**Warehouse picking mobile robot**

**Who needs it and why**
- Pickers in online-grocery warehouses lose much of the shift walking carts to packing.
- We want a driverless floor robot that waits at the shelf while a person drops goods into its carton, then takes the carton to packing. It needs no arm.
- Dealers will install and repair it on the customer's site.

**Goals**
- Volume: 200 a year.
- Payload: 50 kg in one 400 × 300 mm tote, or a smaller carton.
- Tote floor 650 to 850 mm above the ground, so nobody stoops.
- At least 1.7 m/s on the level.
- An 8-hour shift on one charge.
- Turns on the spot within an 850 mm circle.
- No more than 65 kg empty, so two people can lift it.

**Site**
- Dry, smooth indoor concrete, slopes to 5%, steps to 3 mm.
- 24 V DC on board, to suit the dealers' chargers.

**Strength**
- With the base held, it takes a 250 N hand push on the body, deck, tray or handholds.
- The charging connection takes a 150 N push.

**Safety**
- ISO 3691-4 for driverless trucks.
- An emergency stop within reach from either side.
- Staff can push a stopped robot clear by hand.

**Service**
- A dealer changes the battery or a drive wheel on site with hand tools.

**Design reasoning**

**What the floor asks of the wheels**

I budget 50 kg for the empty robot, but a sum over the pieces could reach 55, so I size the drive for 105 kg gross. A 5% slope, a 0.5 m/s² start and 2% rolling drag together ask 105 × (0.49 + 0.5 + 0.2) = 125 N. On 150 mm wheels that is 4.7 N m each for two driven wheels.

The 850 mm turning circle settles where those wheels go. With the axle 190 mm aft, like a cart, the front corner would swing at √(200² + 510²) = 548 mm, a circle of 1.1 m. With the axle in the middle the worst corner swings at 377 mm, or 755 mm across. So two wheels in the middle drive and steer by their difference in speed, and four swivel castors carry the body.

Six wheels on a real floor do not all touch. If the drive wheels were fixed, a hollow would leave one spinning, so each rides on a vertical slide with 10 mm of travel each way. A spring of 2.5 N/mm, pressed 45 mm, gives 112 N, and the module's own weight adds about 52 N. At a friction of 0.6 each tyre then grips with about 99 N, and with 84 N at the bottom of a hollow. The start on the slope needs 63 N.

The payload goes to the castors and adds no grip, and that shows at steps. With the carton forward, the front castors carry 430 to 450 N. An 80 mm wheel needs 0.41 of its load to climb 3 mm from rest: 177 to 185 N, plus about 12 N of drag from the other wheels, against 198 N of grip. That is thin. A stiffer spring would help, but it would take load off the castors that keep the empty robot steady.

**Fitting a drive between the wheels**

A 200 W, 24 V servo motor gives 0.64 N m at 3,000 rpm. Through 12:1 at 90% that is 6.9 N m and 250 rpm, or 1.96 m/s. A 15:1 reducer would pull harder but reach only 1.57 m/s.

The reducer's output face stands 106 mm from the robot's middle and the motor alone is 140 mm long, so a straight unit will not fit. I stand the motor upright on a right-angle reducer. The reducer should not carry the wheel, so a jaw coupling takes the torque to a C45 axle in two 6004 bearings. The dished wheel brings the outer bearing under the tread. At 189 N on the tyre that bearing sees 189 × 33/19 = 328 N, and a tyre that scrubs sideways with 113 N adds 113 × 75/19 = 446 N. Even together that is little for its size.

Each slide is a pair of size 15 profile rails, 110 mm apart on a milled 12 mm aluminium drive plate. Rubber buffers end the travel.

**Carrying a load at waist height**

The castors bolt to a 6 mm aluminium base plate. On it stands a welded frame of 20 × 20 × 1.5 mm steel tube, and on that two aluminium posts of 180 × 50 × 2 mm. The posts' depth puts the two tray crossbars 160 mm apart without another frame. The load runs from tray to crossbars, posts, frame and base, and the covers carry none of it.

A 250 N push on a handhold at 807 mm bends one post's foot with 250 × 0.437 = 109 N m. Its M8 bolts, 26 mm apart across the post, see about 2.1 kN each.

The tray's mat lies at 754 mm. The carton stops stand 310 mm apart and are slotted, so they can be set to the tote.

**Stopping before a person**

A safety scanner looks out through a slot at 180 mm. On worn brakes, laden and downhill, the force left is 102 − 52 = 50 N, or 0.48 m/s². From 1.96 m/s that takes 4.0 m, and 0.24 s of response with 0.16 m of tolerances brings it to 4.6 m, within the scanner's 5 m field. The controller also holds the robot to 1.0 m/s on slopes.

Harder brakes would pitch the high load forward. Fresh brakes give 142 N, which with drag is felt as about 1.5 m/s². I estimate that castors lift from 1.9, still to be tested.

The scanner sees nothing astern, so the robot never reverses. In a turn on the spot the rear corners move at 0.28 m/s, and each carries a pressure-sensitive bumper. Stop buttons sit at 704 mm on both sides. A key on the deck lets the safety relay open the brakes, so staff can push the robot.

**Energy**

A 24 V, 40 Ah pack holds 960 Wh. The last tenth is kept for opening the brakes, which leaves a mean of 108 W over eight hours. In lead-acid, at about 35 Wh/kg, it would weigh 27 kg in place of 9 and take the robot to 68 kg or more. Lithium it is.

**Making 200 a year**

This volume suits laser-cut and bent sheet, with no injection moulds. The covers are 1.5 mm aluminium creased into facets, so a press brake makes them without rolling. The low skirt is 1 mm steel, because it takes the knocks. Axles, spacers and spring seats are turned. The drive plate's rail seats, foot and head are milled square to each other, since they set how the wheel stands. The deck is 4 mm polycarbonate bent hot. The tray's lower housing is thermoformed ABS over a single tool.

Motors, reducers, couplings, wheels, rails, bearings, castors, battery, servo drives, computer and safety devices are bought, so a dealer can replace them one by one. The control and power boards are our own.

**Cables that move and cables that part**

Only the motor, encoder and brake leads move. Motor and encoder cables arch from the sprung motor to a tie on a deck rib above the servo drive. The tray's wiring climbs inside the left post and parts at a plug beneath the tray, where lamp, radio, follow sensor and stop buttons have plugs of their own.

**Building it and opening it again**

Castors go on the base plate first, then both drive modules, springs and bridge. The welded frame is lowered over them, followed by electronics, scanner and battery. Posts, tray and deck come next, covers and skirt last.

For the battery, six side screws and two bumper plugs free the rear cover, and two more screws the gate; the pack is then unplugged and slides out aft. For a wheel, the robot stands on blocks, and covers and skirt come off. The base plate is cut away to give 22 mm of pull, and the hub is 21 mm long.

**Check against the brief**

- Payload 50 kg: the crossbars see about 47 MPa; the whole load path is to be tested.
- Tote 400 × 300 mm: met, 310 mm between stops and 466 mm between guard rails. A smaller carton: met, it stands on the same mat, up to the front stop.
- Tote floor: met, 754 mm in a range of 650 to 850.
- Speed: met, 1.96 m/s for the 1.7 asked.
- Eight hours: to be tested; it holds if the mean draw stays under 108 W.
- Turning circle: met, 755 mm of 850.
- Mass: met on paper at 50 to 55 kg of 65, to be weighed.
- Slope of 5%: met, 4.7 N m of 6.9.
- Step of 3 mm: to be tested from rest on the level. From rest on a slope it is missed; the robot must take it rolling. One that has had to stop there would need a push, so I ask the buyer: does any step lie on a slope? If one does, or if the test on the level fails, stiffer springs or larger castor wheels must be worked out before release.
- 24 V: met on board, with a pack of 21 to 29.4 V. That it suits the dealers' chargers isn't shown, so I ask the buyer: do they stop at 29.4 V, keep to 10 A and close the socket's pilot contact?
- 250 N push: to be tested. I estimate a margin on yield of about 1.3 in the base plate and 1.2 in the lower front cover, where I would like 1.5. Both must be worked out for the worst point of push, and made thicker or ribbed if they stay below that. A pushed upper cover gives 0.7 mm before it bears on the deck's edge.
- 150 N at the charging socket: to be tested; a folded gusset backs the panel.
- ISO 3691-4: not shown. The stability described below must be mended first; stopping and the safety functions' performance levels are then to be worked out and tested.
- Emergency stops: met, one each side.
- Pushing clear by hand: met only with charge in the pack, the stop buttons released, and the bumpers and the scanner's field clear. Missed otherwise, or with the main switch off, when the brakes stay shut. Before release both motor brakes must get a hand release that works from outside without power or relay, and that shuts when let go.
- Battery and wheel change: met by layout, with hand tools.

The weakness I can't accept is stability. With the base free, a sideways push at a handhold lifts two castors at less than 50 N and overturns the empty robot from about 490 × 0.19 / 0.807 = 115 N. Lengthways it is hardly better, at about 490 × 0.21 / 0.807 = 128 N. It is to be pushed along, never sideways, but a label saying so won't stop anyone from leaning on it. Before release the castors must stand wider apart, and the skirt and covers must widen with them, for which the turning circle leaves room. How wide, and how much further apart lengthways, has to be worked out and then tested with pushes from every side, empty and laden. The model doesn't show either change yet: it still has the narrower castors, skirt and covers, and its motor brakes lack the hand release.

design.py (build123d, millimetres) builds the pieces and their assembly, and ends with product, the parts list, where each made piece names the folder of its shop programs. Part 1 of 4:

FILE: design.py
"""Warehouse picking robot: a two-wheel base with a laser scanner, two posts and a tray for one carton."""
import math
from itertools import pairwise
from types import SimpleNamespace

from build123d import *


SIDES = (-1, 1)
UP, DOWN, FORE, AFT = (0, 0, 1), (0, 0, -1), (0, -1, 0), (0, 1, 0)
ON, UNDER = (Align.CENTER, Align.CENTER, Align.MIN), (Align.CENTER, Align.CENTER, Align.MAX)
PITCH = {3: 0.5, 4: 0.7, 5: 0.8, 6: 1, 8: 1.25, 12: 1.75}
CLEAR = {3: 3.4, 4: 4.5, 5: 5.5, 6: 6.6, 8: 9, 12: 13}
CLINCH_HOLE = {4: 5.4, 5: 6.4}
EDGE_BREAK = 0.3  # on the cut edges of large panels that a hand meets; small ones are tumbled

# Shells and deck. A plan is the right half of an outline, from the middle outward.
HALF_W, NOSE_Y, TAIL_Y, WAIST_Y, SEAM = 280, -338, 282, 128, 0.25
BAND_Z, SLOT_Z, HOOD_Z, DECK_Z = 44, 166, 194, 393
SHELL_T = 1.5
BAND_PLAN = [(0, NOSE_Y), (200, -320), (250, -266), (HALF_W, -WAIST_Y), (HALF_W, -SEAM)]
HOOD_PLAN = [(0, -335), (200, -316), (255, -254), (HALF_W, -WAIST_Y), (HALF_W, -SEAM)]
HOOD_LEANS = [0, 0, 13.5, 21, 21, 13.5, 0, 0]
REAR_PLAN = [(205, TAIL_Y), (255, 230), (HALF_W, WAIST_Y), (HALF_W, SEAM)]
FRONT_SKIRT_PLAN = [(0, -320), (197, -300), (242, -250), (262, -WAIST_Y), (262, -SEAM)]
REAR_SKIRT_PLAN = [(210, 268), (249, 227), (262, 172), (262, SEAM)]
SKIRT_Z, SKIRT_T, SKIRT_TAB, SKIRT_SCREW_IN = 12, 1, 17, 10
FRONT_SKIRT_TABS, REAR_SKIRT_TABS = {0: [37], 3: [50], 4: [-50], 7: [-37]}, {0: [15], 3: [-70, 70], 6: [-15]}  # facet: screws from its middle
BRACKET_W, BRACKET_L, BRACKET_H, BRACKET_T = 30, 24, 28, 2
SIDE_SCREW_Y, LOW_SCREW_Y = (25, 80), 60
DECK_T, DECK_SLOPE, DECK_R, DECK_INSET = 4, 17, 32, 2.2  # a shell that is pushed gives 0.7 mm and then bears on the deck's edge
CONTROLS_Y, RESET_X, KEYPAD_X, KEY_X, BUZZER_X, AERIAL_X = 34, -145, -36, 56, 86, 135
KEYS_X, KEYPAD_SCREW_X = (-56, -26, 26, 56), 71
CAMERA_AT, PEDESTAL_H = (-18, 96), 45
CAMERA_HEAD, CAMERA_R, CAMERA_UP, CAMERA_GROOVES, CAMERA_WINDOW, LENS_PITCH = (82, 56, 66), 22, 35, (-21, -13, 13, 21), (62, 16), 22
DISPLAY_X, DISPLAY_Y, DISPLAY_W, DISPLAY_L = -27, -152, 26, 26
POST_GAP, POST_STRIP_H, POST_STRIP_T = 0.75, 12, 6
BUMPER_Z, BUMPER_H, BUMPER_T, BUMPER_X, BUMPER_Y = 170, 50, 15, (214, 277), (160, 281)
BUMPER_STUB_D, BUMPER_STUB_L, BUMPER_STUB_AT = 12, 12, 26

# Chassis
BASE_Z, BASE_T = 100, 6
BASE_TOP = BASE_Z + BASE_T
TUBE, TUBE_WALL, TUBE_R, CRUSH_D = 20, 1.5, 2.5, 13
FRAME_X, FRAME_Y, FRAME_TOP, FRAME_BOLT_X = 262, 92, 362, 160
CROSS_RAIL_L, SIDE_RAIL_L, LEG_L = 2 * FRAME_X + TUBE, 2 * FRAME_Y - TUBE, FRAME_TOP - BASE_TOP - 2 * TUBE
PAD_T, PAD_L, PAD_IN = 8, 244, 28
BOSS_D, BOSS_L, BOSS_Z = 14, HALF_W - SHELL_T - FRAME_X - TUBE / 2, BASE_TOP + TUBE / 2
RIB_X, RIB_T, RIB_Y, SPINE_X, SPINE_Y, EDGE_BAR_H = 206.5, 2.5, 234, 80, 256, 18
DECK_SCREW_X, DECK_SCREW_Y, DECK_SEAM_Y, STAY_Z = 190, (-105, 50, 105), 68, 286
LUG_W, LUG_L, LUG_T, BAR_LUG_X, RIB_LUG_Y = 18, 14, 4, (48, 148), 208
CASTOR_AT = [(s * x, y) for s in SIDES for x, y in ((170, -234), (191, 193))]  # as far out as they can swivel inside the skirt

# Drive module. Its pieces have x up from the axle and z outward along it; _X sizes count from the robot's middle.
WHEEL_D, WHEEL_W, WHEEL_X, RIM_D, DISH_D = 150, 40, 188, 134, 122
AXLE_Z, TRAVEL, RATIO = WHEEL_D / 2, 10, 12
MOTOR_X, MOTOR_UP, MOTOR_W, MOTOR_PCD, MOTOR_L = 34, 62, 60, 70, 140
THICK, DRIVE_PLATE_X, DRIVE_PLATE_Y = 12, 67.5, 78
DRIVE_PLATE_MID = DRIVE_PLATE_X + THICK / 2
FOOT_SCREW_Y, DOWEL_Y, BRIDGE_SCREW_Y = (-69, -43, 43, 69), 56, 68
RAIL_Y, RAIL_UP, RAIL_L, RAIL_PITCH, RAIL_H, CARRIAGE_HOLES = 55, 85, 100, 60, 28, 13
RAIL_W, RAIL_SEAT_PLAY, RAIL_SEAT_DEPTH = 15, 0.3, 1.5
RAIL_SEAT_W, RAIL_SEAT_Y = RAIL_W + RAIL_SEAT_PLAY, RAIL_Y + RAIL_SEAT_PLAY / 2
DOWEL_FIT, DOWEL_DEPTH, DOWEL_SLOT_L = 5.03, 11, 7
RAIL_X = DRIVE_PLATE_X + THICK - RAIL_SEAT_DEPTH
CARRIER_X = RAIL_X + RAIL_H
REDUCER_SHAFT_L, REDUCER_COLLAR_L, REDUCER_THREAD_L = 35, 5, 8  # output face of a size 60 planetary reducer
WING_LOW, WING_HIGH, WING_Y = 56, 116, 76
PILOT_D, REDUCER_PCD, HOUSING_PCD, FLANGE_D, FLANGE_T, BARREL_D = 40, 52, 70, 84, 8, 56
HOUSING_X, HOUSING_END, THROAT_D = CARRIER_X + THICK, 205.5, 34
BEARING_D, BEARING_OD, BEARING_W, BEARING_X = 20, 42, 12, (169, 188)
STUB_D, STUB_X, JOURNAL_X, COLLAR_X, COLLAR_D, HUB_X, AXLE_END = 14, 153, 165, 200, 26, 207, 227.5
COUPLING_D, COUPLING_L, COUPLING_HUB_L, SPIDER_L, SET_SCREW_AT = 30, 35, 11, 10, 5  # size 14 jaw coupling
COUPLING_X = CARRIER_X + REDUCER_SHAFT_L - COUPLING_HUB_L
KEYS = {"Reducer key": (126, 4, 5, 25), "Axle key": (159.5, 4, 5, 10), "Wheel key": (217, 6.5, 6, 16)}  # DIN 6885 A: middle, floor above the axis, width, length
KEY_PLAY, SPRING_FLAT_W = 0.2, 28
HUB_HOLE_D, HUB_HOLE_PCD, HUB_HOLES = 25, 82, 8
WASHER_D, WASHER_T, WHEEL_PULL = 28, 3, 22
SPRING_X, SPRING_FLAT, SPRING_D, SPRING_WIRE, SPRING_L, SPRING_FREE = 146, 25, 25, 2.5, 90, 135
SPRING_COILS = 14  # 2.5 N/mm: 112 N as fitted, 87 N in a hollow and 137 N on a hump
SEAT_T, ADJUSTER_COLLAR, ADJUSTER_L, BUFFER = 3, 4, 48, 15
BRIDGE_Z = AXLE_Z + WING_HIGH + TRAVEL + BUFFER
BRIDGE_TOP, BRIDGE_X = BRIDGE_Z + BASE_T, 236
LOWER_BUFFER, UPPER_BUFFER_X = (115, 60), CARRIER_X + THICK / 2
SERVO_X, SERVO_SCREW, IMU_Y, IMU_SCREW_X, BRIDGE_TIE = 200, (22, 59), -57, 22, (100, 55)
BOND_SCREW = (46, -48)

# Supply and electronics
BATTERY_W, BATTERY_L, BATTERY_H, BATTERY_Y = 240, 140, 160, 185
SHELF_LIFT, SHELF_T, STRAP_SCREW, STRAP_PLAY = 15, 3, (136, 52), 1
GATE_X, GATE_Z, GATE_H, GATE_SCREW_Z, FOAM_T = 134, 138, 36, 129, 6
BATTERY_Z = BASE_TOP + SHELF_LIFT + SHELF_T
PANEL_Y, PANEL_X, PANEL_TOP, PANEL_T, PANEL_SCREW = 256, 197, 245, 3, (110, 269)
GUSSET_L, GUSSET_SCREW = 80, (185, 190)
SWITCH_X, SWITCH_Z, CHARGE_Z, FAN_X, FAN_Z, FAN_HOLES = 156, 160, 215, -154, 190, 20
SCANNER_Y, SCANNER_Z, SCANNER_PLATE_T, SCANNER_SCREW = -280, 113, 3, (30, 30)
SCANNER_W, SCANNER_HEAD_D, SCANNER_BAY_W = 80, 70, 74
LEVELLERS, LEVELLING_PAD_T, DRIVER_HOLE_D = [(-52, -14), (-52, 30), (52, 0)], 5, 9
LINER_T, LINER_APEX, LINER_PILLARS = 2, (40, -232), [(-212, -224), (-72, -295), (72, -295), (212, -224)]
ELECTRONICS_Z, ELECTRONICS_T, ELECTRONICS_BACK, TIE_Z = 195, 3, -110, 236
ELECTRONICS_TOP, TIE_Y = ELECTRONICS_Z + ELECTRONICS_T, ELECTRONICS_BACK + 15
PLATE_PILLARS, PILLAR_D = [(-257, -126), (-68, -208), (68, -208), (257, -126)], 10
PLATE_PILLAR_L, LINER_PILLAR_L = ELECTRONICS_Z - BASE_TOP, SLOT_Z - LINER_T - BASE_TOP
COMPUTER_AT, COMPUTER_SCREW = (-152, -222), (71, 30)
CONTROL_AT, CONTROL_SIZE, POWER_AT, POWER_SIZE = (-12, -195), (110, 90), (107, -227), (100, 134)
BOND_PAD, DRIVE_PLUG, DRIVE_PLUG_PEGS, POWER_PROPS = (-36, 54), (32, 43), [(6, -5.2), (6, 10.9)], [(-32, -6), (35, -7)]
RESISTOR_AT, RESISTOR_SCREW_X = (193, -266), 27
BOARD_T, BOARD_LIFT, BOARD_EDGE, STANDOFF_D = 1.6, 13, 5, 4.2
DIN_AT, DIN_L, DIN_SCREW_Y, RELAY_Y, CONTACTOR_Y = (207, -176), 136, 48, -140, (-217, -180.8)
END_STOP_Y = (-238.2, -114.3)
CABLE_HOLES, CABLE_HOLE_D, PLATE_TIES_X = [(-205, -135), (135, -137)], 25, range(-110, 111, 20)
# Tie mounts: x, y and the heading of the bundle
DECK_TIES = [(8, -15, 90), (-75, 8, 0), (8, -95, 90), (-132, -8, 90), (-122, -85, 90), (105, -35, 35), (-25, -44, 0), (-148, -92, 80)]
TRAY_TIES = [(-145, 32, 0), (-40, 20, 0), (65, 20, 0), (170, 20, 0), (-145, -22, 0), (-165, -140, -45), (-50, -205, -45)]
REAR_DECK_TIES = [(-62, 90, 90)]
PLATE_TIES, BASE_TIES = [(-52, -271, 0)], [(-96, -165, 0), (96, -165, 0), (-205, 128, 135), (205, 128, 45)]
FRAME_TIES = [(x, FRAME_Y, 0) for x in (-45, 90)]

# Posts and tray
POST_X, POST_W, POST_L, POST_WALL, POST_R, POST_TOP, END_T = 246, 50, 180, 2, 5, 686, 8
POST_Z = FRAME_TOP + PAD_T
POST_TUBE_L = POST_TOP - POST_Z - 2 * END_T
POST_BOLT, CAP_SCREW, POST_CABLE, POST_CABLE_D = (13, 108), (11, 58), (0, -32), 34
CAP_T, CAP_IN, EAR_X, EAR_TOP, EAR_BOLT_Z, EARTH_STUD = 4, 184, (219, 241), 729, (706, 720), (196, 66)
CAP_TOP = POST_TOP + CAP_T  # four studs stand in the caps; the one beside the harness takes the tray's bond on a seat masked from paint
TRAY_Z, TRAY_T, TRAY_LIP, TRAY_X, TRAY_Y, TRAY_HALF_L, TRAY_CORNER = 752, 3, 30, 250, -10, 288, (191, 40)
TRAY_UNDER = TRAY_Z - TRAY_T
CROSSBAR_Y, CROSSBAR_H, TRAY_SCREW_X, NOTCH_X = POST_L / 2 - CAP_T - THICK / 2, 25, 213, 190
FASCIA_T, FASCIA_Z, FASCIA_WING, FASCIA_SCREW_X, WING_SCREW, LIP_SCREW_Z = 3, 675, 78, 135, 30, 735
HOUSING_Z, HOUSING_LIFT, HOUSING_T, HOUSING_TOP, HOUSING_FLOOR, HOUSING_RIM = 657, 30, 3, (186, 256), (176, 249), 20
HOUSING_SCREW, HOUSING_R = (198, 190), 30
HEAD_X, HEAD_WALL, HEAD_SCREW_Y, HEAD_EYE, STOP_X, STOP_Z = 242, 3, 30, (247, 807), 275, 704
CHEEK_T, HEAD_TUBE_D, HEAD_TUBE_WALL, STOP_GUARD_W = 3, 22, 2, 98
STOP_W, STOP_T, STOP_EAR_Z, STOP_Y, STOP_SCREW = 270, 3, 831, (-185, 125), (90, 28)
STOP_KNEE, STOP_FLARE = 18, 18  # the rear stop leans back by this angle above its knee
MAT_W, MAT_T = 410, 2
LEDGE_L, LEDGE_W, LEDGE_H, LEDGE_Y, LEDGE_SCREW_UP, CLEAT_SCREW = 398, 12, 15, -269, 9, 13
GUARD_D, GUARD_X, GUARD_Y, GUARD_L, GUARD_H, GUARD_R = 8, 237, (-185, 170), 130, 25, 12
LAMP_Y, RADIO_AT = -284, (22, -250)
SENSOR_STUD_X, SENSOR_STUD_Z, SENSOR_POD_X = 80, 684, -52
CARTON = (350, 190, 287)


# ---------------------------------------------------------------- features

def seat(at, out=UP, x=None):
    """A place on a face, with z out of it."""
    out = Vector(out)
    return Plane(at, x_dir=x or ((1, 0, 0) if abs(out.X) < 0.01 else UP), z_dir=out).location


def four(x, y, centre=(0, 0)):
    return [(centre[0] + i * x, centre[1] + j * y) for i in SIDES for j in SIDES]


def circle_of(d, count, start=0):
    return [(d / 2 * math.cos(a), d / 2 * math.sin(a)) for a in (math.radians(start + 360 * k / count) for k in range(count))]


def level(points, z, out=UP):
    return [seat((x, y, z), out) for x, y in points]


def disc(d, z0, z1, mode=Mode.ADD):
    with Locations((0, 0, z0)):
        Cylinder(d / 2, z1 - z0, align=ON, mode=mode)


def block(w, length, z0, z1, r=0, at=(0, 0), mode=Mode.ADD):
    solid = Solid.make_box(w, length, z1 - z0, Plane((at[0] - w / 2, at[1] - length / 2, z0)))
    add(solid.fillet(r, solid.edges().filter_by(Axis.Z)) if r else solid, mode=mode)


def turned(profile, mode=Mode.ADD):
    """Revolves an outline of (diameter, z) about z."""
    revolve(Face(Wire.make_polygon([(d / 2, 0, z) for d, z in profile])), Axis.Z, mode=mode)


def bored(places, d, depth, tap=None, ream=False, sink=None, blind=False):
    """A set of like holes, each going in at its place. A blind hole is drilled five pitches past its thread, or 1 mm past the reamer."""
    drill = round(d - PITCH[d], 1) if tap else round(d - 0.2, 1) if ream else d
    past = 0 if not blind else 5 * PITCH[d] if tap else 1 if ream else 0
    return SimpleNamespace(places=places, d=d, depth=depth, tap=tap, ream=ream, sink=sink, blind=blind, drill=drill, drill_depth=depth + past)


def cut_holes(*sets):
    for holes in sets:
        mouth = [(holes.sink, 0), (holes.d, (holes.d - holes.sink) / 2)] if holes.sink else [(holes.d, 0)]
        floor = [(holes.drill, -holes.depth), (holes.drill, -holes.drill_depth)] if holes.drill_depth > holes.depth else []
        tip = -holes.drill_depth - 0.3 * holes.drill * holes.blind
        outline = [(0, 0), *mouth, (holes.d, -holes.depth), *floor, (0, tip)]
        tool = Solid.revolve(Face(Wire.make_polygon([(d / 2, 0, z) for d, z in outline])), 360, Axis.Z)
        add([place * tool for place in holes.places], mode=Mode.SUBTRACT)


class Sheet:
    """Folded sheet: flat panels, each given by its corners on one face of the sheet, which meet in bends of one radius."""

    def __init__(self, t, r, corners, into):
        self.t, self.r, self.panels, self.bends = t, r, [], []
        normal = Face(Wire.make_polygon(corners)).normal_at()
        self.base = self._panel(corners, normal if normal.dot(Vector(into)) > 0 else -normal)

    def _panel(self, corners, normal):
        corners = [Vector(c) for c in corners]
        face = Face(Wire.make_polygon(corners))
        self.panels.append(SimpleNamespace(corners=corners, whole=face, face=face, normal=normal))
        return self.panels[-1]

    def flange(self, parent, corners):
        """A further panel, whose first two corners lie on an edge of the parent."""
        a, b, c = (Vector(p) for p in corners[:3])
        along = (b - a).normalized()
        out = along.cross(parent.normal)
        if parent.whole.is_inside((a + b) / 2 + out, 1e-3):
            out = -out
        away = Face(Wire.make_polygon(corners)).center() - a
        away = (away - along * away.dot(along)).normalized()
        angle = math.atan2(away.dot(parent.normal), away.dot(out))
        back = (self.r + self.t * (angle > 0)) * math.tan(abs(angle) / 2)
        child = self._panel(corners, parent.normal * math.cos(angle) - out * math.sin(angle))
        for panel, inward in ((parent, -out), (child, away)):
            over = along * (1000 if all((p - a).dot(inward) > -1e-3 for p in panel.corners) else back)
            self.cut(panel, Face(Wire.make_polygon([a - over - inward, b + over - inward, b + over + inward * back, a - over + inward * back])))
        self.bends.append(SimpleNamespace(parent=parent, child=child, start=a - out * back, end=a + away * back, along=along, out=out, away=away, angle=angle))
        return child

    def lip(self, parent, a, b, reach, short=0):
        """A square flange on the edge from a to b, stopping short of its ends."""
        a, b, reach = Vector(a), Vector(b), Vector(reach)
        step = (b - a).normalized() * short
        return self.flange(parent, [a + step, b - step, b - step + reach, a + step + reach])

    def cut(self, panel, *faces):
        panel.face = panel.face.cut(*faces).faces().sort_by(SortBy.AREA)[-1]

    def holes(self, panel, points, d):
        self.cut(panel, *[Face(Wire.make_circle(d / 2, self._plane(panel, p))) for p in points])

    def windows(self, panel, points, w, h, r, x=(1, 0, 0)):
        shape = Face.make_rect(w, h)
        self.cut(panel, *[self._plane(panel, p, x) * shape.fillet_2d(r, shape.vertices()) for p in points])

    @staticmethod
    def _plane(panel, point, x=None):
        point = Vector(point)
        return Plane(point - panel.normal * (point - panel.corners[0]).dot(panel.normal), x_dir=x, z_dir=panel.normal)

    @staticmethod
    def span(bend):
        """The ends of the line on the parent at which a bend begins."""
        reach = []
        for panel, origin, square in ((bend.parent, bend.start, bend.out), (bend.child, bend.end, bend.away)):
            offsets = [Vector(v) - origin for v in panel.face.vertices()]
            reach.append([o.dot(bend.along) for o in offsets if abs(o.dot(square)) < 1e-4])
        return bend.start + bend.along * max(map(min, reach)), bend.start + bend.along * min(map(max, reach))

    def _slab(self, panel, edge_break):
        """A panel at its thickness, its free edges broken on both faces; round holes stay as cut."""
        slab = Solid.extrude(panel.face, panel.normal * self.t)
        if not edge_break:
            return slab
        folds = [(b.start, b.out) for b in self.bends if b.parent is panel] + [(b.end, b.away) for b in self.bends if b.child is panel]
        rims = [e for skin in slab.faces().sort_by(SortBy.AREA)[-2:] for e in skin.edges() if not e.is_closed]
        free = [e for e in rims if all(abs((e @ 0.5 - at).dot(square)) > 1e-3 for at, square in folds)]
        return slab.chamfer(edge_break, None, free) if free else slab

    def solid(self, edge_break=0):
        parts = [self._slab(p, edge_break) for p in self.panels]
        for bend in self.bends:
            (a, b), n = self.span(bend), bend.parent.normal
            section = Face(Wire.make_polygon([a, b, b + n * self.t, a + n * self.t]))
            axis = Axis(a + n * (self.r + self.t), bend.out.cross(n)) if bend.angle > 0 else Axis(a - n * self.r, n.cross(bend.out))
            knee = Solid.revolve(section, math.degrees(abs(bend.angle)), axis)
            lip = math.isclose(abs(bend.angle), math.pi / 2)  # a lip's edge break runs on round its bend
            parts.append(knee.chamfer(edge_break, None, knee.edges().filter_by(GeomType.CIRCLE)) if edge_break and lip else knee)
        return parts[0].fuse(*parts[1:], tol=1e-4).clean() if self.bends else parts[0]


def across(half):
    """A plan's right half with its mirror image, from left to right."""
    return [(-x, y) for x, y in half[::-1] if x] + half


def walls(half, z, inset=0, leans=None):
    """The plane of each facet of a plan, about the middle of its foot, with z outward."""
    planes = []
    for k, (a, b) in enumerate(pairwise(Vector(x, y, z) for x, y in across(half))):
        middle, along = (a + b) / 2, (b - a).normalized()
        out = along.cross(Vector(UP))
        out, lean = out * math.copysign(1, out.dot(middle)), math.radians(leans[k] if leans else 0)
        normal = out * math.cos(lean) + Vector(UP) * math.sin(lean)
        planes.append(Plane(middle - normal * inset, x_dir=along, z_dir=normal))
    return planes


def creases(planes, cut):
    """Where each crease between two facets meets the plane cut."""
    points = []
    for trio in ((p, q, cut) for p, q in pairwise(planes)):
        (a, b, c), (u, v, w) = [p.z_dir for p in trio], [p.z_dir.dot(p.origin) for p in trio]
        points.append((b.cross(c) * u + c.cross(a) * v + a.cross(b) * w) / a.dot(b.cross(c)))
    return points


def inset_plan(half, inset, z=0):
    return creases(walls(half, z, inset), Plane.XY.offset(z))


def deck_slope(end):
    """The deck's top toward the nose (-1) or the tail (1)."""
    tilt = math.radians(DECK_SLOPE)
    return Plane((0, end * WAIST_Y, DECK_Z), x_dir=(1, 0, 0), z_dir=(0, end * math.sin(tilt), math.cos(tilt)))


def facets(low, high, end_top=None, t=SHELL_T):
    """A strip that is creased between each low and high corner; its two end panels may rise to end_top."""
    def end(k, j):
        tops = [Vector(high[i].X, high[i].Y, end_top or high[i].Z) for i in (k, j)]
        return [low[k], tops[0], tops[1], low[j]]
    sheet = Sheet(t, 1.5, end(1, 0), (1, 0, 0))
    for k in range(1, len(low) - 2):
        sheet.flange(sheet.panels[-1], [low[k], high[k], high[k + 1], low[k + 1]])
    sheet.flange(sheet.panels[-1], end(-2, -1))
    return sheet


def at_height(half, z):
    return [Vector(x, y, z) for x, y in across(half)]


def folded(sheet, *holes, edge_break=0):
    with BuildPart() as piece:
        add(sheet.solid(edge_break))
        cut_holes(*holes)
    return piece.part


# ---------------------------------------------------------------- shells and deck

def low_screw_holes(sheet, end):
    for side in (sheet.panels[0], sheet.panels[-1]):
        sheet.holes(side, [(0, end * LOW_SCREW_Y, BOSS_Z)], 5)


def sheet_lower_shell():
    sheet = facets(at_height(BAND_PLAN, BAND_Z), at_height(BAND_PLAN, SLOT_Z), HOOD_Z)
    low_screw_holes(sheet, -1)
    return sheet


def make_lower_shell():
    return folded(sheet_lower_shell(), edge_break=EDGE_BREAK)


def tall_shell(half, z, end, leans=None):
    rim = at_height(half, DECK_Z)
    sheet = facets(at_height(half, z), [rim[0], *creases(walls(half, z, 0, leans), deck_slope(end)), rim[-1]])
    for side in (sheet.panels[0], sheet.panels[-1]):
        sheet.holes(side, [(0, end * y, FRAME_TOP + PAD_T / 2) for y in SIDE_SCREW_Y], 5)
    return sheet


def sheet_upper_shell():
    return tall_shell(HOOD_PLAN, HOOD_Z, -1, HOOD_LEANS)


def make_upper_shell():
    return folded(sheet_upper_shell(), edge_break=EDGE_BREAK)


REAR_FLANK = walls(REAR_PLAN, BUMPER_Z)[-2]
BUMPER_PLANE = REAR_FLANK.shift_origin(REAR_FLANK.origin - REAR_FLANK.x_dir * BUMPER_STUB_AT)
BUMPERS = [turn * BUMPER_PLANE.location for turn in (Pos(0, 0, 2 * BUMPER_Z) * Rot(0, 180, 0), Pos())]


def sheet_rear_shell():
    sheet = tall_shell(REAR_PLAN, BAND_Z, 1)
    low_screw_holes(sheet, 1)
    for flank, stub in zip((sheet.panels[1], sheet.panels[-2]), BUMPERS):
        sheet.holes(flank, [stub.position], BUMPER_STUB_D + 0.5)
    tail = sheet.panels[3]
    sheet.windows(tail, [(SWITCH_X, 0, 184)], 64, 112, 8)  # for main switch and charging socket
    sheet.windows(tail, [(FAN_X, 0, FAN_Z + 9 * k) for k in range(-3, 4)], 52, 5, 2)  # air inlet
    sheet.windows(tail, [(62 * i, 0, 300 + 9 * k) for i in (-1, 0, 1) for k in range(3)], 52, 5, 2)  # air outlet
    return sheet


def make_rear_shell():
    return folded(sheet_rear_shell(), edge_break=EDGE_BREAK)


def bracket_places():
    """Four brackets in the front cover, then four in the rear one. They rest on the base plate."""
    front, rear = walls(BAND_PLAN, BASE_TOP, SHELL_T), walls(REAR_PLAN, BASE_TOP, SHELL_T)
    return [seat(w.origin, UP, Vector(UP).cross(w.z_dir)) for w in [front[k] for k in (1, 3, 4, 6)] + [rear[k] for k in (1, 2, 4, 5)]]


def sheet_shell_bracket():
    w = BRACKET_W / 2
    sheet = Sheet(BRACKET_T, BRACKET_T, [(-w, 0, 0), (w, 0, 0), (w, BRACKET_L, 0), (-w, BRACKET_L, 0)], UP)
    sheet.lip(sheet.base, (-w, 0, 0), (w, 0, 0), (0, 0, BRACKET_H))
    return sheet


def make_shell_bracket():
    return folded(sheet_shell_bracket())


def skirt_screws(half, tabs):
    planes = walls(half, BASE_Z, SKIRT_SCREW_IN)
    return {k: [planes[k].origin + planes[k].x_dir * s for s in spots] for k, spots in tabs.items()}


def all_skirt_screws():
    halves = skirt_screws(FRONT_SKIRT_PLAN, FRONT_SKIRT_TABS), skirt_screws(REAR_SKIRT_PLAN, REAR_SKIRT_TABS)
    return [(p.X, p.Y) for half in halves for points in half.values() for p in points]


def skirt(half, tabs):
    sheet = facets(at_height(half, SKIRT_Z), at_height(half, BASE_Z), t=SKIRT_T)
    for k, screws in skirt_screws(half, tabs).items():
        wall = walls(half, BASE_Z)[k]
        ends = [wall.origin + wall.x_dir * u for u in (min(tabs[k]) - 20, max(tabs[k]) + 20)]
        sheet.holes(sheet.lip(sheet.panels[k], *ends, wall.z_dir * -SKIRT_TAB), screws, CLEAR[5])
    return sheet


def sheet_front_skirt():
    return skirt(FRONT_SKIRT_PLAN, FRONT_SKIRT_TABS)


def make_front_skirt():
    return folded(sheet_front_skirt(), edge_break=EDGE_BREAK)


def sheet_rear_skirt():
    return skirt(REAR_SKIRT_PLAN, REAR_SKIRT_TABS)


def make_rear_skirt():
    return folded(sheet_rear_skirt(), edge_break=EDGE_BREAK)


def scanner_bay(sheet):
    """Open toward the nose, so the scanner slides out once the front cover is off; a driver reaches its levelling screws from above"""
    sheet.windows(sheet.base, [(0, SCANNER_Y - SCANNER_BAY_W / 2)], SCANNER_BAY_W, 2 * SCANNER_BAY_W, 35)
    sheet.holes(sheet.base, LEVEL_SCREWS, DRIVER_HOLE_D)


def sheet_slot_liner():
    z, (x, y) = SLOT_Z - LINER_T, LINER_APEX
    rim = inset_plan(BAND_PLAN, SHELL_T + 1, z)
    back = [rim[-1], Vector(x, y, z), Vector(-x, y, z), rim[0]]
    sheet = Sheet(LINER_T, LINER_T, rim + back[1:3], UP)
    for a, b in pairwise(back):  # walls behind the scanner's field
        sheet.lip(sheet.base, a, b, (0, 0, HOOD_Z - z), short=7)
    sheet.windows(sheet.base, [rim[0], rim[-1]], 16, 11, 1)  # blunts the two outer tips
    scanner_bay(sheet)
    sheet.holes(sheet.base, LINER_PILLARS, CLEAR[4])
    return sheet


def make_slot_liner():
    return folded(sheet_slot_liner(), edge_break=EDGE_BREAK)


def display_place():
    return deck_slope(-1).location * Pos(DISPLAY_X, DISPLAY_Y + WAIST_Y)


DECK_SCREWS = [(s * DECK_SCREW_X, y) for s in SIDES for y in DECK_SCREW_Y]


def deck_half(end, planes):
    """The deck parts behind the controls, so each half lifts and slides out past the posts"""
    x, seam, waist = HALF_W - DECK_INSET, DECK_SEAM_Y + end * SEAM, end * WAIST_Y
    sheet = Sheet(DECK_T, DECK_R, [(-x, seam, DECK_Z), (x, seam, DECK_Z), (x, waist, DECK_Z), (-x, waist, DECK_Z)], DOWN)
    sheet.flange(sheet.base, [(x, waist, DECK_Z), (-x, waist, DECK_Z), *creases(planes, deck_slope(end))[1:-1]])
    notch = HALF_W - POST_X + POST_W / 2 + POST_GAP  # open to the side, where a strip on the post closes the gap to the shell
    sheet.windows(sheet.base, [(s * HALF_W, 0) for s in SIDES], 2 * notch, POST_L + 2 * POST_GAP, POST_R)
    sheet.holes(sheet.base, [p for p in DECK_SCREWS if (p[1] - seam) * end > 0], 5)
    return sheet


def sheet_rear_deck():
    sheet = deck_half(1, walls(REAR_PLAN, BAND_Z, DECK_INSET))
    sheet.holes(sheet.base, [CAMERA_AT], 16.2)
    return sheet


def make_rear_deck():
    return folded(sheet_rear_deck())


def sheet_deck():
    sheet = deck_half(-1, walls(HOOD_PLAN, HOOD_Z, DECK_INSET, HOOD_LEANS))
    sheet.windows(sheet.panels[1], [display_place().position], DISPLAY_W + 0.4, DISPLAY_L + 0.4, 1)
    sheet.holes(sheet.panels[1], [screw.position for screw in deck_edge_screws()], 5.5)
    sheet.holes(sheet.base, [(RESET_X, CONTROLS_Y)], 22.3)  # IEC 60947-5-1 panel holes
    sheet.holes(sheet.base, [(KEY_X, CONTROLS_Y), (BUZZER_X, CONTROLS_Y), *[(KEYPAD_X + k, CONTROLS_Y) for k in KEYS_X]], 16.2)
    sheet.holes(sheet.base, [(AERIAL_X, CONTROLS_Y)], 12.3)
    sheet.holes(sheet.base, [(KEYPAD_X + s * KEYPAD_SCREW_X, CONTROLS_Y) for s in SIDES], CLEAR[3])
    return sheet


def make_deck():
    return folded(sheet_deck())


def make_post_strip():
    with BuildPart() as filler:
        block(POST_L, POST_STRIP_H, 0, POST_STRIP_T, 1)
    return filler.part


PEDESTAL_BORE, PEDESTAL_PROFILE = 16.5, [(48, 0), (48, 4), (38, 11), (28, PEDESTAL_H)]


def make_camera_pedestal():
    with BuildPart() as pedestal:
        turned([(PEDESTAL_BORE, 0), *PEDESTAL_PROFILE, (PEDESTAL_BORE, PEDESTAL_H)])
    return pedestal.part


# ---------------------------------------------------------------- chassis

def castor_screws():
    return [p for centre in CASTOR_AT for p in four(CASTOR_HX / 2, CASTOR_HY / 2, centre)]


FOOT_SCREWS = [(s * DRIVE_PLATE_MID, y) for s in SIDES for y in FOOT_SCREW_Y]
LOWER_BUFFERS = [(s * LOWER_BUFFER[0], LOWER_BUFFER[1]) for s in SIDES]
LEVEL_SCREWS = [(x, SCANNER_Y + y) for x, y in LEVELLERS]
PANEL_SCREWS = [(k * PANEL_SCREW[0], PANEL_SCREW[1]) for k in (-1, 0, 1)] + [GUSSET_SCREW]


def holes_base_plate():
    return [bored(level(four(DRIVE_PLATE_MID, DOWEL_Y), BASE_T), 4.97, BASE_T, ream=True),
            bored(level(LINER_PILLARS + PLATE_PILLARS, BASE_T), CLEAR[4], BASE_T),
            bored(level(LOWER_BUFFERS + LEVEL_SCREWS + PANEL_SCREWS, BASE_T), 4, BASE_T, tap=True),
            bored(level(all_skirt_screws() + four(*STRAP_SCREW, (0, BATTERY_Y)), BASE_T), 5, BASE_T, tap=True)]


def blank_base_plate():
    with BuildPart() as blank:
        with BuildSketch() as outline:
            Polygon(*inset_plan(BAND_PLAN, 4), *inset_plan(REAR_PLAN, 4)[::-1], align=None)
            Rectangle(2 * CARRIER_X, MOTOR_W + 8, mode=Mode.SUBTRACT)  # the drives hang through
            with GridLocations(CARRIER_X + WHEEL_X, 0, 2, 1):
                Rectangle(WHEEL_X - CARRIER_X + 8, FLANGE_D + 10, mode=Mode.SUBTRACT)
            with GridLocations(2 * WHEEL_X + WHEEL_W + WHEEL_PULL - 5, 0, 2, 1):  # with room to pull the wheel off its axle
                Rectangle(WHEEL_W + WHEEL_PULL + 5, WHEEL_D + 8, mode=Mode.SUBTRACT)
            fillet(outline.vertices(), 3)
            with Locations((0, BATTERY_Y)):
                RectangleRounded(220, 116, 20, mode=Mode.SUBTRACT)  # under the battery shelf
            with Locations((0, -152)):
                RectangleRounded(150, 80, 20, mode=Mode.SUBTRACT)  # under the electronics plate
            with Locations(*FOOT_SCREWS, *castor_screws()):
                Circle(CLEAR[6] / 2, mode=Mode.SUBTRACT)
            with Locations(*four(FRAME_BOLT_X, FRAME_Y)):
                Circle(CLEAR[8] / 2, mode=Mode.SUBTRACT)
        extrude(amount=BASE_T)
    return blank.part


def make_base_plate():
    with BuildPart() as plate:
        add(blank_base_plate())
        chamfer([e for e in plate.edges().filter_by(Plane.XY) if not e.is_closed], EDGE_BREAK)
        cut_holes(*holes_base_plate())
    return plate.part


def box_tube(w, h, wall, r, length, *holes):
    with BuildPart() as tube:
        with BuildSketch():
            RectangleRounded(w, h, r)
            RectangleRounded(w - 2 * wall, h - 2 * wall, r - wall, mode=Mode.SUBTRACT)
        extrude(amount=length / 2, both=True)
        cut_holes(*holes)
    return tube.part


def holes_lower_rail():
    return [bored([seat((TUBE / 2, 0, s * FRAME_BOLT_X), (1, 0, 0)) for s in SIDES], CRUSH_D + 0.25, TUBE)]


def holes_vent():
    return [bored([seat((TUBE / 2, 0, 0), (1, 0, 0))], 3, TUBE_WALL + 1)]


def make_lower_rail():
    return box_tube(TUBE, TUBE, TUBE_WALL, TUBE_R, CROSS_RAIL_L, *holes_lower_rail())


def make_crush_sleeve():
    with BuildPart() as sleeve:  # takes the frame bolt's pull off the tube's walls
        Cylinder(CRUSH_D / 2, TUBE)
        Cylinder(CLEAR[8] / 2, TUBE, mode=Mode.SUBTRACT)
    return sleeve.part


def holes_cover_boss():
    return [bored([seat((0, 0, BOSS_L / 2))], 4, BOSS_L, tap=True)]


def make_cover_boss():
    with BuildPart() as boss:
        Cylinder(BOSS_D / 2, BOSS_L)
        cut_holes(*holes_cover_boss())
    return boss.part


def make_upper_rail():
    return box_tube(TUBE, TUBE, TUBE_WALL, TUBE_R, CROSS_RAIL_L)


def make_side_rail():
    return box_tube(TUBE, TUBE, TUBE_WALL, TUBE_R, SIDE_RAIL_L, *holes_vent())


def make_frame_leg():
    return box_tube(TUBE, TUBE, TUBE_WALL, TUBE_R, LEG_L, *holes_vent())


PAD_OUT = HALF_W - SHELL_T - POST_X


def holes_post_pad():
    edge = [seat((PAD_OUT, s * y, PAD_T / 2), (1, 0, 0)) for s in SIDES for y in SIDE_SCREW_Y]
    return [bored(level(four(*POST_BOLT), PAD_T), 8, PAD_T, tap=True), bored(edge, 4, 9, tap=True, blind=True)]


def make_post_pad():
    with BuildPart() as pad:
        with BuildSketch():
            with Locations(((PAD_OUT - PAD_IN) / 2, 0)):
                RectangleRounded(PAD_OUT + PAD_IN, PAD_L, 4)
            with Locations((-3, 0)):
                RectangleRounded(36, 172, 8, mode=Mode.SUBTRACT)  # way for the tray harness
        extrude(amount=PAD_T)
        cut_holes(*holes_post_pad())
    return pad.part


RIB_H, RIB_KNEE = DECK_Z - DECK_T - FRAME_TOP, WAIST_Y - 3


def rib_height(y):
    return RIB_H - (y - RIB_KNEE) * math.tan(math.radians(DECK_SLOPE))


def under_deck(y):
    """The top of a rib, from where the deck begins to fall to the rib's end at y."""
    return [(RIB_KNEE, RIB_H), (y, rib_height(y)), (y, rib_height(y) - 12)]


EDGE_BAR_PLAN = [(SPINE_X + 10, SPINE_Y), (RIB_X, RIB_Y)]


def sheet_deck_edge_bar():
    """Welded across the ends of ribs and spines, it carries the low edge of the deck's slope."""
    high = [Vector(x, y, rib_height(y + RIB_T)) for x, y in across(EDGE_BAR_PLAN)]
    low = [p - Vector(0, 0, EDGE_BAR_H) for p in high]
    sheet = Sheet(RIB_T, RIB_T, [low[1], low[2], high[2], high[1]], AFT)
    for root, tip in ((1, 0), (2, 3)):
        sheet.flange(sheet.base, [low[root], high[root], high[tip], low[tip]])
    return sheet


def make_deck_edge_bar():
    return folded(sheet_deck_edge_bar())


def deck_edge_screws():
    """The row of screws along the low edge of the front slope, on the deck's top. Their lugs stand off the edge bar's back and the ribs' outsides."""
    (x0, y0), (x1, y1) = EDGE_BAR_PLAN
    slope, places = deck_slope(-1).offset(-DECK_T), []

    def under_slope(x, y):
        return Vector(x, y, slope.origin.Z + (y - slope.origin.Y) * math.tan(math.radians(DECK_SLOPE)))
    roots = [(BAR_LUG_X[0], y0, (1, 0)), (BAR_LUG_X[1], y0 + (y1 - y0) * (BAR_LUG_X[1] - x0) / (x1 - x0), (x1 - x0, y0 - y1)), (RIB_X, RIB_LUG_Y, (0, -1))]
    for s in SIDES:
        for x, y, (i, j) in roots:
            root = Vector(s * x, -y, FRAME_TOP + rib_height(y + RIB_T))
            along = under_slope(s * x + i, s * j - y) - under_slope(s * x, -y)
            places.append(seat(root, slope.z_dir, along) * Pos(0, LUG_L / 2, DECK_T - slope.to_local_coords(root).Z))
    return places


def holes_deck_lug():
    return [bored(level([(0, 0)], LUG_T), 4, LUG_T, tap=True)]


def make_deck_lug():
    with BuildPart() as lug:
        block(LUG_W, LUG_L, 0, LUG_T, 1)
        cut_holes(*holes_deck_lug())
    return lug.part


def make_deck_spine():
    nose, near, far = DECK_SEAM_Y - 12, FRAME_Y - TUBE / 2, FRAME_Y + TUBE / 2  # the rear spines' noses carry both edges of the deck's seam
    with BuildPart() as spine:
        with BuildSketch():
            Polygon(*[(near, 0), (nose, RIB_H - 8), (nose, RIB_H), *under_deck(SPINE_Y), (far, 3 - TUBE), (far, 0)][::-1], align=None)
        extrude(amount=RIB_T)
    return spine.part


def sheet_deck_rib():
    ties = STAY_Z - FRAME_TOP  # a tongue hangs over the servo drive and holds the moving cables just above their plugs
    half = [*under_deck(RIB_Y), (FRAME_Y + TUBE, 0), (15, 0), (15, ties + 26), (31, ties + 10), (31, ties - 10)]
    sheet = Sheet(RIB_T, RIB_T, [(0, y, z) for y, z in half + [(-y, z) for y, z in half[::-1]]], (-1, 0, 0))
    sheet.lip(sheet.base, (0, -PAD_L / 2, RIB_H), (0, PAD_L / 2, RIB_H), (-26, 0, 0))
    sheet.windows(sheet.base, [(0, y, ties) for y in range(-24, 25, 16)], 6, 7, 2, x=AFT)
    return sheet


def holes_deck_rib():
    return [bored(level([(DECK_SCREW_X - RIB_X, s * y) for s in SIDES for y in DECK_SCREW_Y[1:]], RIB_H), CLINCH_HOLE[4], RIB_T)]


def make_deck_rib():
    return folded(sheet_deck_rib(), *holes_deck_rib())


# ---------------------------------------------------------------- drive module

RAIL_SCREWS = four(RAIL_PITCH / 2, RAIL_Y, (RAIL_UP, 0))
CARRIAGE_SCREWS = [p for s in SIDES for p in four(CARRIAGE_HOLES, CARRIAGE_HOLES, (RAIL_UP, s * RAIL_Y))]


DRIVE_PLATE_FOOT, DRIVE_PLATE_HEAD = BASE_TOP - AXLE_Z, BRIDGE_Z - AXLE_Z


def on_plate_edge(way, ys):
    return [seat((DRIVE_PLATE_HEAD if way > 0 else DRIVE_PLATE_FOOT, y, THICK / 2), (way, 0, 0), AFT) for y in ys]


def threads_drive_plate():
    return bored(on_plate_edge(-1, FOOT_SCREW_Y) + on_plate_edge(1, (-BRIDGE_SCREW_Y, BRIDGE_SCREW_Y)), 6, 13, tap=True, blind=True)


def dowel_hole():
    return bored(on_plate_edge(-1, [-DOWEL_Y]), DOWEL_FIT, DOWEL_DEPTH, ream=True, blind=True, sink=6)


def blank_drive_plate(allowance=0):
    with BuildPart() as blank:
        with BuildSketch():
            with Locations(((DRIVE_PLATE_FOOT + DRIVE_PLATE_HEAD) / 2, 0)):
                Rectangle(DRIVE_PLATE_HEAD - DRIVE_PLATE_FOOT + 2 * allowance, 2 * DRIVE_PLATE_Y)
            RectangleRounded(MOTOR_W + 2 * TRAVEL + 10, MOTOR_W + 6, 10, mode=Mode.SUBTRACT)  # arch over the reducer
            with Locations((RAIL_UP + 8, 0)):
                RectangleRounded(64, 70, 10, mode=Mode.SUBTRACT)
        extrude(amount=THICK)
    return blank.part


def make_drive_plate():
    with BuildPart() as plate:  # foot and head are milled square to the rail seats
        add(blank_drive_plate())
        for s in SIDES:  # each rail is set against the inner shoulder of its seat, which holds both parallel; the play lies outside
            block(RAIL_L + 20, RAIL_SEAT_W, THICK - RAIL_SEAT_DEPTH, THICK, at=(RAIL_UP, s * RAIL_SEAT_Y), mode=Mode.SUBTRACT)
        with BuildSketch(*on_plate_edge(-1, [DOWEL_Y])):
            SlotOverall(DOWEL_SLOT_L, DOWEL_FIT)
        extrude(amount=-DOWEL_DEPTH, mode=Mode.SUBTRACT)
        cut_holes(bored(level(RAIL_SCREWS, THICK), CLEAR[5], THICK), threads_drive_plate(), dowel_hole())
    return plate.part


def blank_carrier_plate():
    with BuildPart() as blank:
        with BuildSketch() as outline:
            Circle(FLANGE_D / 2)
            Rectangle(WING_LOW, FLANGE_D, align=(Align.MIN, Align.CENTER))
            with Locations(((WING_LOW + WING_HIGH) / 2, 0)):
                Rectangle(WING_HIGH - WING_LOW, 2 * WING_Y)
            fillet(outline.vertices().filter_by_position(Axis.X, WING_LOW, WING_HIGH), 5)
            with Locations((RAIL_UP - 10, 0)):
                RectangleRounded(50, 56, 10, mode=Mode.SUBTRACT)
            Circle(PILOT_D / 2 - 1.5, mode=Mode.SUBTRACT)
        extrude(amount=THICK)
    return blank.part


COUNTERBORE_D, COUNTERBORE_DEPTH = 9.5, 7


def make_carrier_plate():
    with BuildPart() as carrier:
        add(blank_carrier_plate())
        cut_holes(bored(level([(0, 0)], THICK), PILOT_D, THICK, sink=PILOT_D + 0.8),  # centres both reducer and bearing housing
                  bored(level(circle_of(REDUCER_PCD, 4), THICK), CLEAR[5], THICK),
                  bored(level(circle_of(REDUCER_PCD, 4), THICK), COUNTERBORE_D, COUNTERBORE_DEPTH),
                  bored(level(circle_of(HOUSING_PCD, 4, 45), THICK), 6, THICK, tap=True),
                  bored(level(CARRIAGE_SCREWS, THICK), CLEAR[4], THICK))
    return carrier.part


HOUSING_L, SPIGOT_L, SPIGOT_D = HOUSING_END - HOUSING_X, 4, PILOT_D - 0.04
BORE_GROOVE, SHAFT_GROOVE = (44.5, 1.85), (19, 1.3)  # DIN 472 42 and DIN 471 20: diameter, width
HOUSING_INNER_END = [(SPIGOT_D - 1, -SPIGOT_L), (SPIGOT_D, 0.5 - SPIGOT_L), (SPIGOT_D, 0), (FLANGE_D - 1, 0), (FLANGE_D, 0.5), (FLANGE_D, FLANGE_T)]
HOUSING_BARREL = [(BARREL_D, FLANGE_T), (BARREL_D, HOUSING_L - 1), (BARREL_D - 2, HOUSING_L)]
HOUSING_BORE = [(BEARING_OD + 1.5, HOUSING_L), (BEARING_OD, HOUSING_L - 1), (BEARING_OD, BEARING_X[0] - HOUSING_X), (37, BEARING_X[0] - HOUSING_X),
                (37, BEARING_X[0] - HOUSING_X - 3), (THROAT_D, BEARING_X[0] - HOUSING_X - 3), (THROAT_D, -SPIGOT_L)]
PEG_D, PEG_L = 8, 5


def make_bearing_housing():
    with BuildPart() as housing:
        turned(HOUSING_INNER_END + HOUSING_BARREL + HOUSING_BORE)
        disc(BORE_GROOVE[0], COLLAR_X - HOUSING_X, COLLAR_X - HOUSING_X + BORE_GROOVE[1], Mode.SUBTRACT)
        with Locations((SPRING_FLAT, 0, SPRING_X - HOUSING_X)):  # flat for the spring seat
            Box(10, BARREL_D, SPRING_FLAT_W, align=(Align.MIN, Align.CENTER, Align.CENTER), mode=Mode.SUBTRACT)
        cut_holes(bored(level(circle_of(HOUSING_PCD, 4, 45), FLANGE_T), CLEAR[6], FLANGE_T),
                  bored([seat((SPRING_FLAT, 0, SPRING_X - HOUSING_X), (1, 0, 0))], PEG_D, PEG_L + 1))
    return housing.part


STUB_FIT, JOURNAL_FIT, HUB_FIT = STUB_D - 0.03, BEARING_D + 0.01, BEARING_D - 0.03  # the journal is k6

AXLE_INNER = [(STUB_D - 1, STUB_X), (STUB_FIT, STUB_X + 0.5), (STUB_FIT, JOURNAL_X), (BEARING_D - 1, JOURNAL_X), (JOURNAL_FIT, JOURNAL_X + 0.8),
              (JOURNAL_FIT, COLLAR_X), (COLLAR_D, COLLAR_X), (COLLAR_D, HUB_X)]
AXLE_OUTER = [(HUB_FIT, HUB_X), (HUB_FIT, AXLE_END - 0.5), (BEARING_D - 1, AXLE_END)]
AXLE_KEYWAYS = [KEYS["Axle key"], KEYS["Wheel key"]]


def keyway(middle, floor, width, length):
    with BuildSketch(Plane((floor, 0, middle), x_dir=UP, z_dir=(1, 0, 0))) as slot:
        SlotOverall(length + KEY_PLAY, width)
    extrude(slot.sketch, amount=width, mode=Mode.SUBTRACT)


def holes_axle():
    return [bored(level([(0, 0)], AXLE_END), 6, 12, tap=True, blind=True)]


def make_axle():
    (d, w), x = SHAFT_GROOVE, BEARING_X[0]
    with BuildPart() as axle:
        turned([(0, STUB_X), *AXLE_INNER, *AXLE_OUTER, (0, AXLE_END)])
        turned([(d, x - w), (COLLAR_D, x - w), (COLLAR_D, x), (d, x)], Mode.SUBTRACT)
        for sizes in AXLE_KEYWAYS:
            keyway(*sizes)
        cut_holes(*holes_axle())
    return axle.part


def ring_profile(bore, d, length, edge):
    return [(bore + 2 * edge, 0), (d - 2 * edge, 0), (d, edge), (d, length - edge), (d - 2 * edge, length), (bore + 2 * edge, length), (bore, length - edge), (bore, edge)]


SPACER_RING = (BEARING_D + 0.2, COLLAR_D, BEARING_X[1] - BEARING_X[0] - BEARING_W, 0.3)
OUTER_SPACER_RING = (37, BEARING_OD - 0.2, *SPACER_RING[2:])
WASHER_RING = (CLEAR[6], WASHER_D, WASHER_T, 0.3)


def make_bearing_spacer():
    with BuildPart() as spacer:
        turned(ring_profile(*SPACER_RING))
    return spacer.part


def make_outer_spacer():
    with BuildPart() as spacer:
        turned(ring_profile(*OUTER_SPACER_RING))
    return spacer.part


def make_wheel_washer():
    with BuildPart() as washer:
        turned(ring_profile(*WASHER_RING))
    return washer.part


GUIDE_D = SPRING_D - 2 * SPRING_WIRE - 1
SEAT_PEG = [(PEG_D - 0.6, -PEG_L), (PEG_D + 0.04, 0.8 - PEG_L), (PEG_D + 0.04, 0), (SPRING_D + 1, 0)]
SEAT_GUIDE = [(SPRING_D + 1, SEAT_T), (GUIDE_D, SEAT_T), (GUIDE_D, 45), (GUIDE_D - 3, 48)]
ADJUSTER_GUIDE = [(GUIDE_D - 3, -20), (GUIDE_D, -17), (GUIDE_D, 0), (SPRING_D + 1, 0)]
ADJUSTER_SHANK = [(SPRING_D + 1, ADJUSTER_COLLAR), (12, ADJUSTER_COLLAR), (12, ADJUSTER_L - 1.2), (9.6, ADJUSTER_L)]
RELIEF_D, RELIEF_W, DRIVER_SLOT = 9.4, 4, 2.5


def make_spring_seat():
    with BuildPart() as pin:
        turned([(0, -PEG_L), *SEAT_PEG, *SEAT_GUIDE, (0, SEAT_GUIDE[-1][1])])
    return pin.part


def make_spring_adjuster():
    with BuildPart() as adjuster:
        turned([(0, ADJUSTER_GUIDE[0][1]), *ADJUSTER_GUIDE, *ADJUSTER_SHANK, (0, ADJUSTER_L)])
        turned([(RELIEF_D, ADJUSTER_COLLAR), (14, ADJUSTER_COLLAR), (14, ADJUSTER_COLLAR + RELIEF_W), (RELIEF_D, ADJUSTER_COLLAR + RELIEF_W)], Mode.SUBTRACT)
        block(14, DRIVER_SLOT, ADJUSTER_L - DRIVER_SLOT, ADJUSTER_L, mode=Mode.SUBTRACT)
    return adjuster.part


def make_spring():
    with BuildPart() as spring:
        disc(SPRING_D, 0, SPRING_L)
        disc(SPRING_D - 2 * SPRING_WIRE, 0, SPRING_L, Mode.SUBTRACT)
    return spring.part


SERVO_SCREWS = [p for s in SIDES for p in four(*SERVO_SCREW, (s * SERVO_X, 0))]
IMU_SCREWS = [(s * IMU_SCREW_X, IMU_Y) for s in SIDES]
BOND_SCREWS = [(s * BOND_SCREW[0], BOND_SCREW[1]) for s in SIDES]  # their seats and the bridge's joint faces are masked from anodising


def holes_bridge():
    return [bored(level(SERVO_SCREWS + [(s * UPPER_BUFFER_X, 0) for s in SIDES], BASE_T), 4, BASE_T, tap=True), bored(level(IMU_SCREWS, BASE_T), 3, BASE_T, tap=True),
            bored(level(BOND_SCREWS, BASE_T), 5, BASE_T, tap=True)]


def make_bridge():
    with BuildPart() as bridge:
        with BuildSketch():
            RectangleRounded(2 * BRIDGE_X, 2 * DRIVE_PLATE_Y, 8)
            RectangleRounded(2 * MOTOR_X + MOTOR_W + 8, MOTOR_W + 10, 5, mode=Mode.SUBTRACT)
            with Locations(*four(140, DRIVE_PLATE_Y)):
                RectangleRounded(42, 76, 10, mode=Mode.SUBTRACT)  # room for the spanner at the adjuster's lower nut
            with GridLocations(2 * SPRING_X, 0, 2, 1):
                Circle(CLEAR[12] / 2, mode=Mode.SUBTRACT)
            with Locations(*four(DRIVE_PLATE_MID, BRIDGE_SCREW_Y)):
                Circle(CLEAR[6] / 2, mode=Mode.SUBTRACT)
            with Locations(*four(*BRIDGE_TIE)), GridLocations(14, 0, 2, 1):  # for cable ties
                Circle(3, mode=Mode.SUBTRACT)
        extrude(amount=BASE_T)
        cut_holes(*holes_bridge())
    return bridge.part


# ---------------------------------------------------------------- carriers of the electrics

def sheet_battery_shelf():
    x, front, back = STRAP_SCREW[0] + 10, -BATTERY_L / 2 - SHELF_T, BATTERY_L / 2 - 2
    sheet = Sheet(SHELF_T, SHELF_T, [(-x, front, 0), (x, front, 0), (x, back, 0), (-x, back, 0)], UP)
    sheet.lip(sheet.base, (-x, front, 0), (x, front, 0), (0, 0, 32))  # the pack slides in from the tail, under both straps and up to this lip
    sheet.holes(sheet.base, four(*STRAP_SCREW), CLEAR[5])
    return sheet


def make_battery_shelf():
    return folded(sheet_battery_shelf())


def sheet_battery_strap():
    x, w, top = BATTERY_W / 2 + STRAP_PLAY, 14, BATTERY_H + STRAP_PLAY
    sheet = Sheet(SHELF_T, SHELF_T, [(-x, -w, top), (x, -w, top), (x, w, top), (-x, w, top)], UP)
    for s in SIDES:
        leg = sheet.lip(sheet.base, (s * x, -w, top), (s * x, w, top), (0, 0, -top))
        sheet.holes(sheet.lip(leg, (s * x, -w, 0), (s * x, w, 0), (s * 25, 0, 0)), [(s * STRAP_SCREW[0], 0)], 6)
    return sheet


def make_battery_strap():
    return folded(sheet_battery_strap())


def make_battery_gate():
    drop = GATE_SCREW_Z - GATE_Z
    with BuildPart() as gate:  # two screws free the pack
        with BuildSketch() as outline:
            Rectangle(BATTERY_W - 10, GATE_H)
            with Locations((0, drop)):
                Rectangle(2 * GATE_X + 16, GATE_H + 2 * drop)
            fillet(outline.vertices(), 3)
            with Locations(*[(s * GATE_X, drop) for s in SIDES]):
                Circle(2.5, mode=Mode.SUBTRACT)
        extrude(amount=PANEL_T)
    return gate.part


def make_battery_pad():
    with BuildPart() as pad:
        block(BATTERY_W - 20, 20, 0, FOAM_T, 3)
    return pad.part


def sheet_rear_panel():
    foot = (-PANEL_X, PANEL_Y, BASE_TOP), (PANEL_X, PANEL_Y, BASE_TOP)
    sheet = Sheet(PANEL_T, PANEL_T, [*foot, (PANEL_X, PANEL_Y, PANEL_TOP), (-PANEL_X, PANEL_Y, PANEL_TOP)], AFT)
    sheet.lip(sheet.base, *foot, (0, 21, 0), short=43)
    low, top = BASE_TOP + PANEL_T, PANEL_TOP - BASE_TOP - PANEL_T  # a gusset takes the push and pull of the charging plug
    gusset = sheet.flange(sheet.base, [(PANEL_X, PANEL_Y - y, low + z) for y, z in ((0, 12), (0, top), (20, top), (GUSSET_L, 20), (GUSSET_L, 0), (15, 0), (15, 12))])
    sheet.lip(gusset, *gusset.corners[4:6], (-22, 0, 0))
    sheet.holes(sheet.base, [(SWITCH_X, 0, SWITCH_Z), (SWITCH_X, 0, CHARGE_Z)], 22.3)
    sheet.windows(sheet.base, [(SWITCH_X - 10, 0, SWITCH_Z)], 6, 3.2, 0.3)  # IEC 60947-5-1 notch against turning
    sheet.windows(sheet.base, [(FAN_X, 0, FAN_Z + 10 * k) for k in (-1, 0, 1)], 36, 6, 2)
    sheet.windows(sheet.base, [(FAN_X, 0, FAN_Z + 20 * s) for s in SIDES], 26, 6, 2)
    sheet.windows(sheet.base, [(0, 0, PANEL_TOP)], BATTERY_W + 6, 2 * (PANEL_TOP - BATTERY_Z + 1), 3)  # the battery's way out
    sheet.holes(sheet.base, [(x, 0, z) for x, z in four(FAN_HOLES, FAN_HOLES, (FAN_X, FAN_Z))], CLEAR[4])
    return sheet


def holes_rear_panel():
    return [bored(level(PANEL_SCREWS, BASE_TOP, DOWN), CLEAR[4], PANEL_T), bored(GATE_SCREWS, CLINCH_HOLE[4], PANEL_T)]


def make_rear_panel():
    return folded(sheet_rear_panel(), *holes_rear_panel())


def make_scanner_plate():
    with BuildPart() as plate:
        with BuildSketch():
            RectangleRounded(SCANNER_W + 42, SCANNER_W, 6)
            with Locations(*LEVELLERS):
                Circle(2.5, mode=Mode.SUBTRACT)
            with Locations(*four(*SCANNER_SCREW)):
                Circle(CLEAR[4] / 2, mode=Mode.SUBTRACT)
        extrude(amount=SCANNER_PLATE_T)
    return plate.part


def board_holes(size, centre=(0, 0)):
    return four(size[0] / 2 - BOARD_EDGE, size[1] / 2 - BOARD_EDGE, centre)


BOARD_SCREWS = board_holes(CONTROL_SIZE, CONTROL_AT) + board_holes(POWER_SIZE, POWER_AT) + [(POWER_AT[0] + x, POWER_AT[1] + y) for x, y in POWER_PROPS]
RESISTOR_SCREWS = [(RESISTOR_AT[0] + s * RESISTOR_SCREW_X, RESISTOR_AT[1]) for s in SIDES]
DIN_SCREWS = [(DIN_AT[0], DIN_AT[1] + s * DIN_SCREW_Y) for s in SIDES]


def sheet_electronics_plate():
    corners = creases(walls(HOOD_PLAN, HOOD_Z, SHELL_T + 1, HOOD_LEANS), Plane.XY.offset(ELECTRONICS_TOP))
    rim = [Vector(p.X, p.Y, ELECTRONICS_Z) for p in corners]  # it roofs the slot and backs the upper shell's lower edge
    back = [Vector(p.X, ELECTRONICS_BACK, ELECTRONICS_Z) for p in (rim[-1], rim[0])]
    sheet = Sheet(ELECTRONICS_T, ELECTRONICS_T + 1, rim + back, UP)
    fence = sheet.lip(sheet.base, *back, (0, 0, TIE_Z - ELECTRONICS_TOP), short=150)
    comb = sheet.lip(fence, *fence.corners[2:], (0, 22, 0))  # each harness is tied between two of its slots
    sheet.windows(comb, [(x, TIE_Y) for x in PLATE_TIES_X], 6, 7, 2)
    scanner_bay(sheet)
    sheet.holes(sheet.base, CABLE_HOLES, CABLE_HOLE_D)
    sheet.holes(sheet.base, PLATE_PILLARS, CLEAR[4])
    return sheet


def holes_electronics_plate():
    return [bored(level(BOARD_SCREWS, ELECTRONICS_TOP), STANDOFF_D, ELECTRONICS_T),
            bored(level(four(*COMPUTER_SCREW, COMPUTER_AT) + DIN_SCREWS + RESISTOR_SCREWS, ELECTRONICS_TOP), 4, ELECTRONICS_T)]


def make_electronics_plate():
    return folded(sheet_electronics_plate(), *holes_electronics_plate())


def holes_pillar(length):
    return [bored([seat((0, 0, length)), seat((0, 0, 0), DOWN)], 4, 12, tap=True, blind=True)]


def pillar(length):
    with BuildPart() as rod:
        disc(PILLAR_D, 0, length)
        chamfer(rod.edges().filter_by(GeomType.CIRCLE), 0.5)
        cut_holes(*holes_pillar(length))
    return rod.part
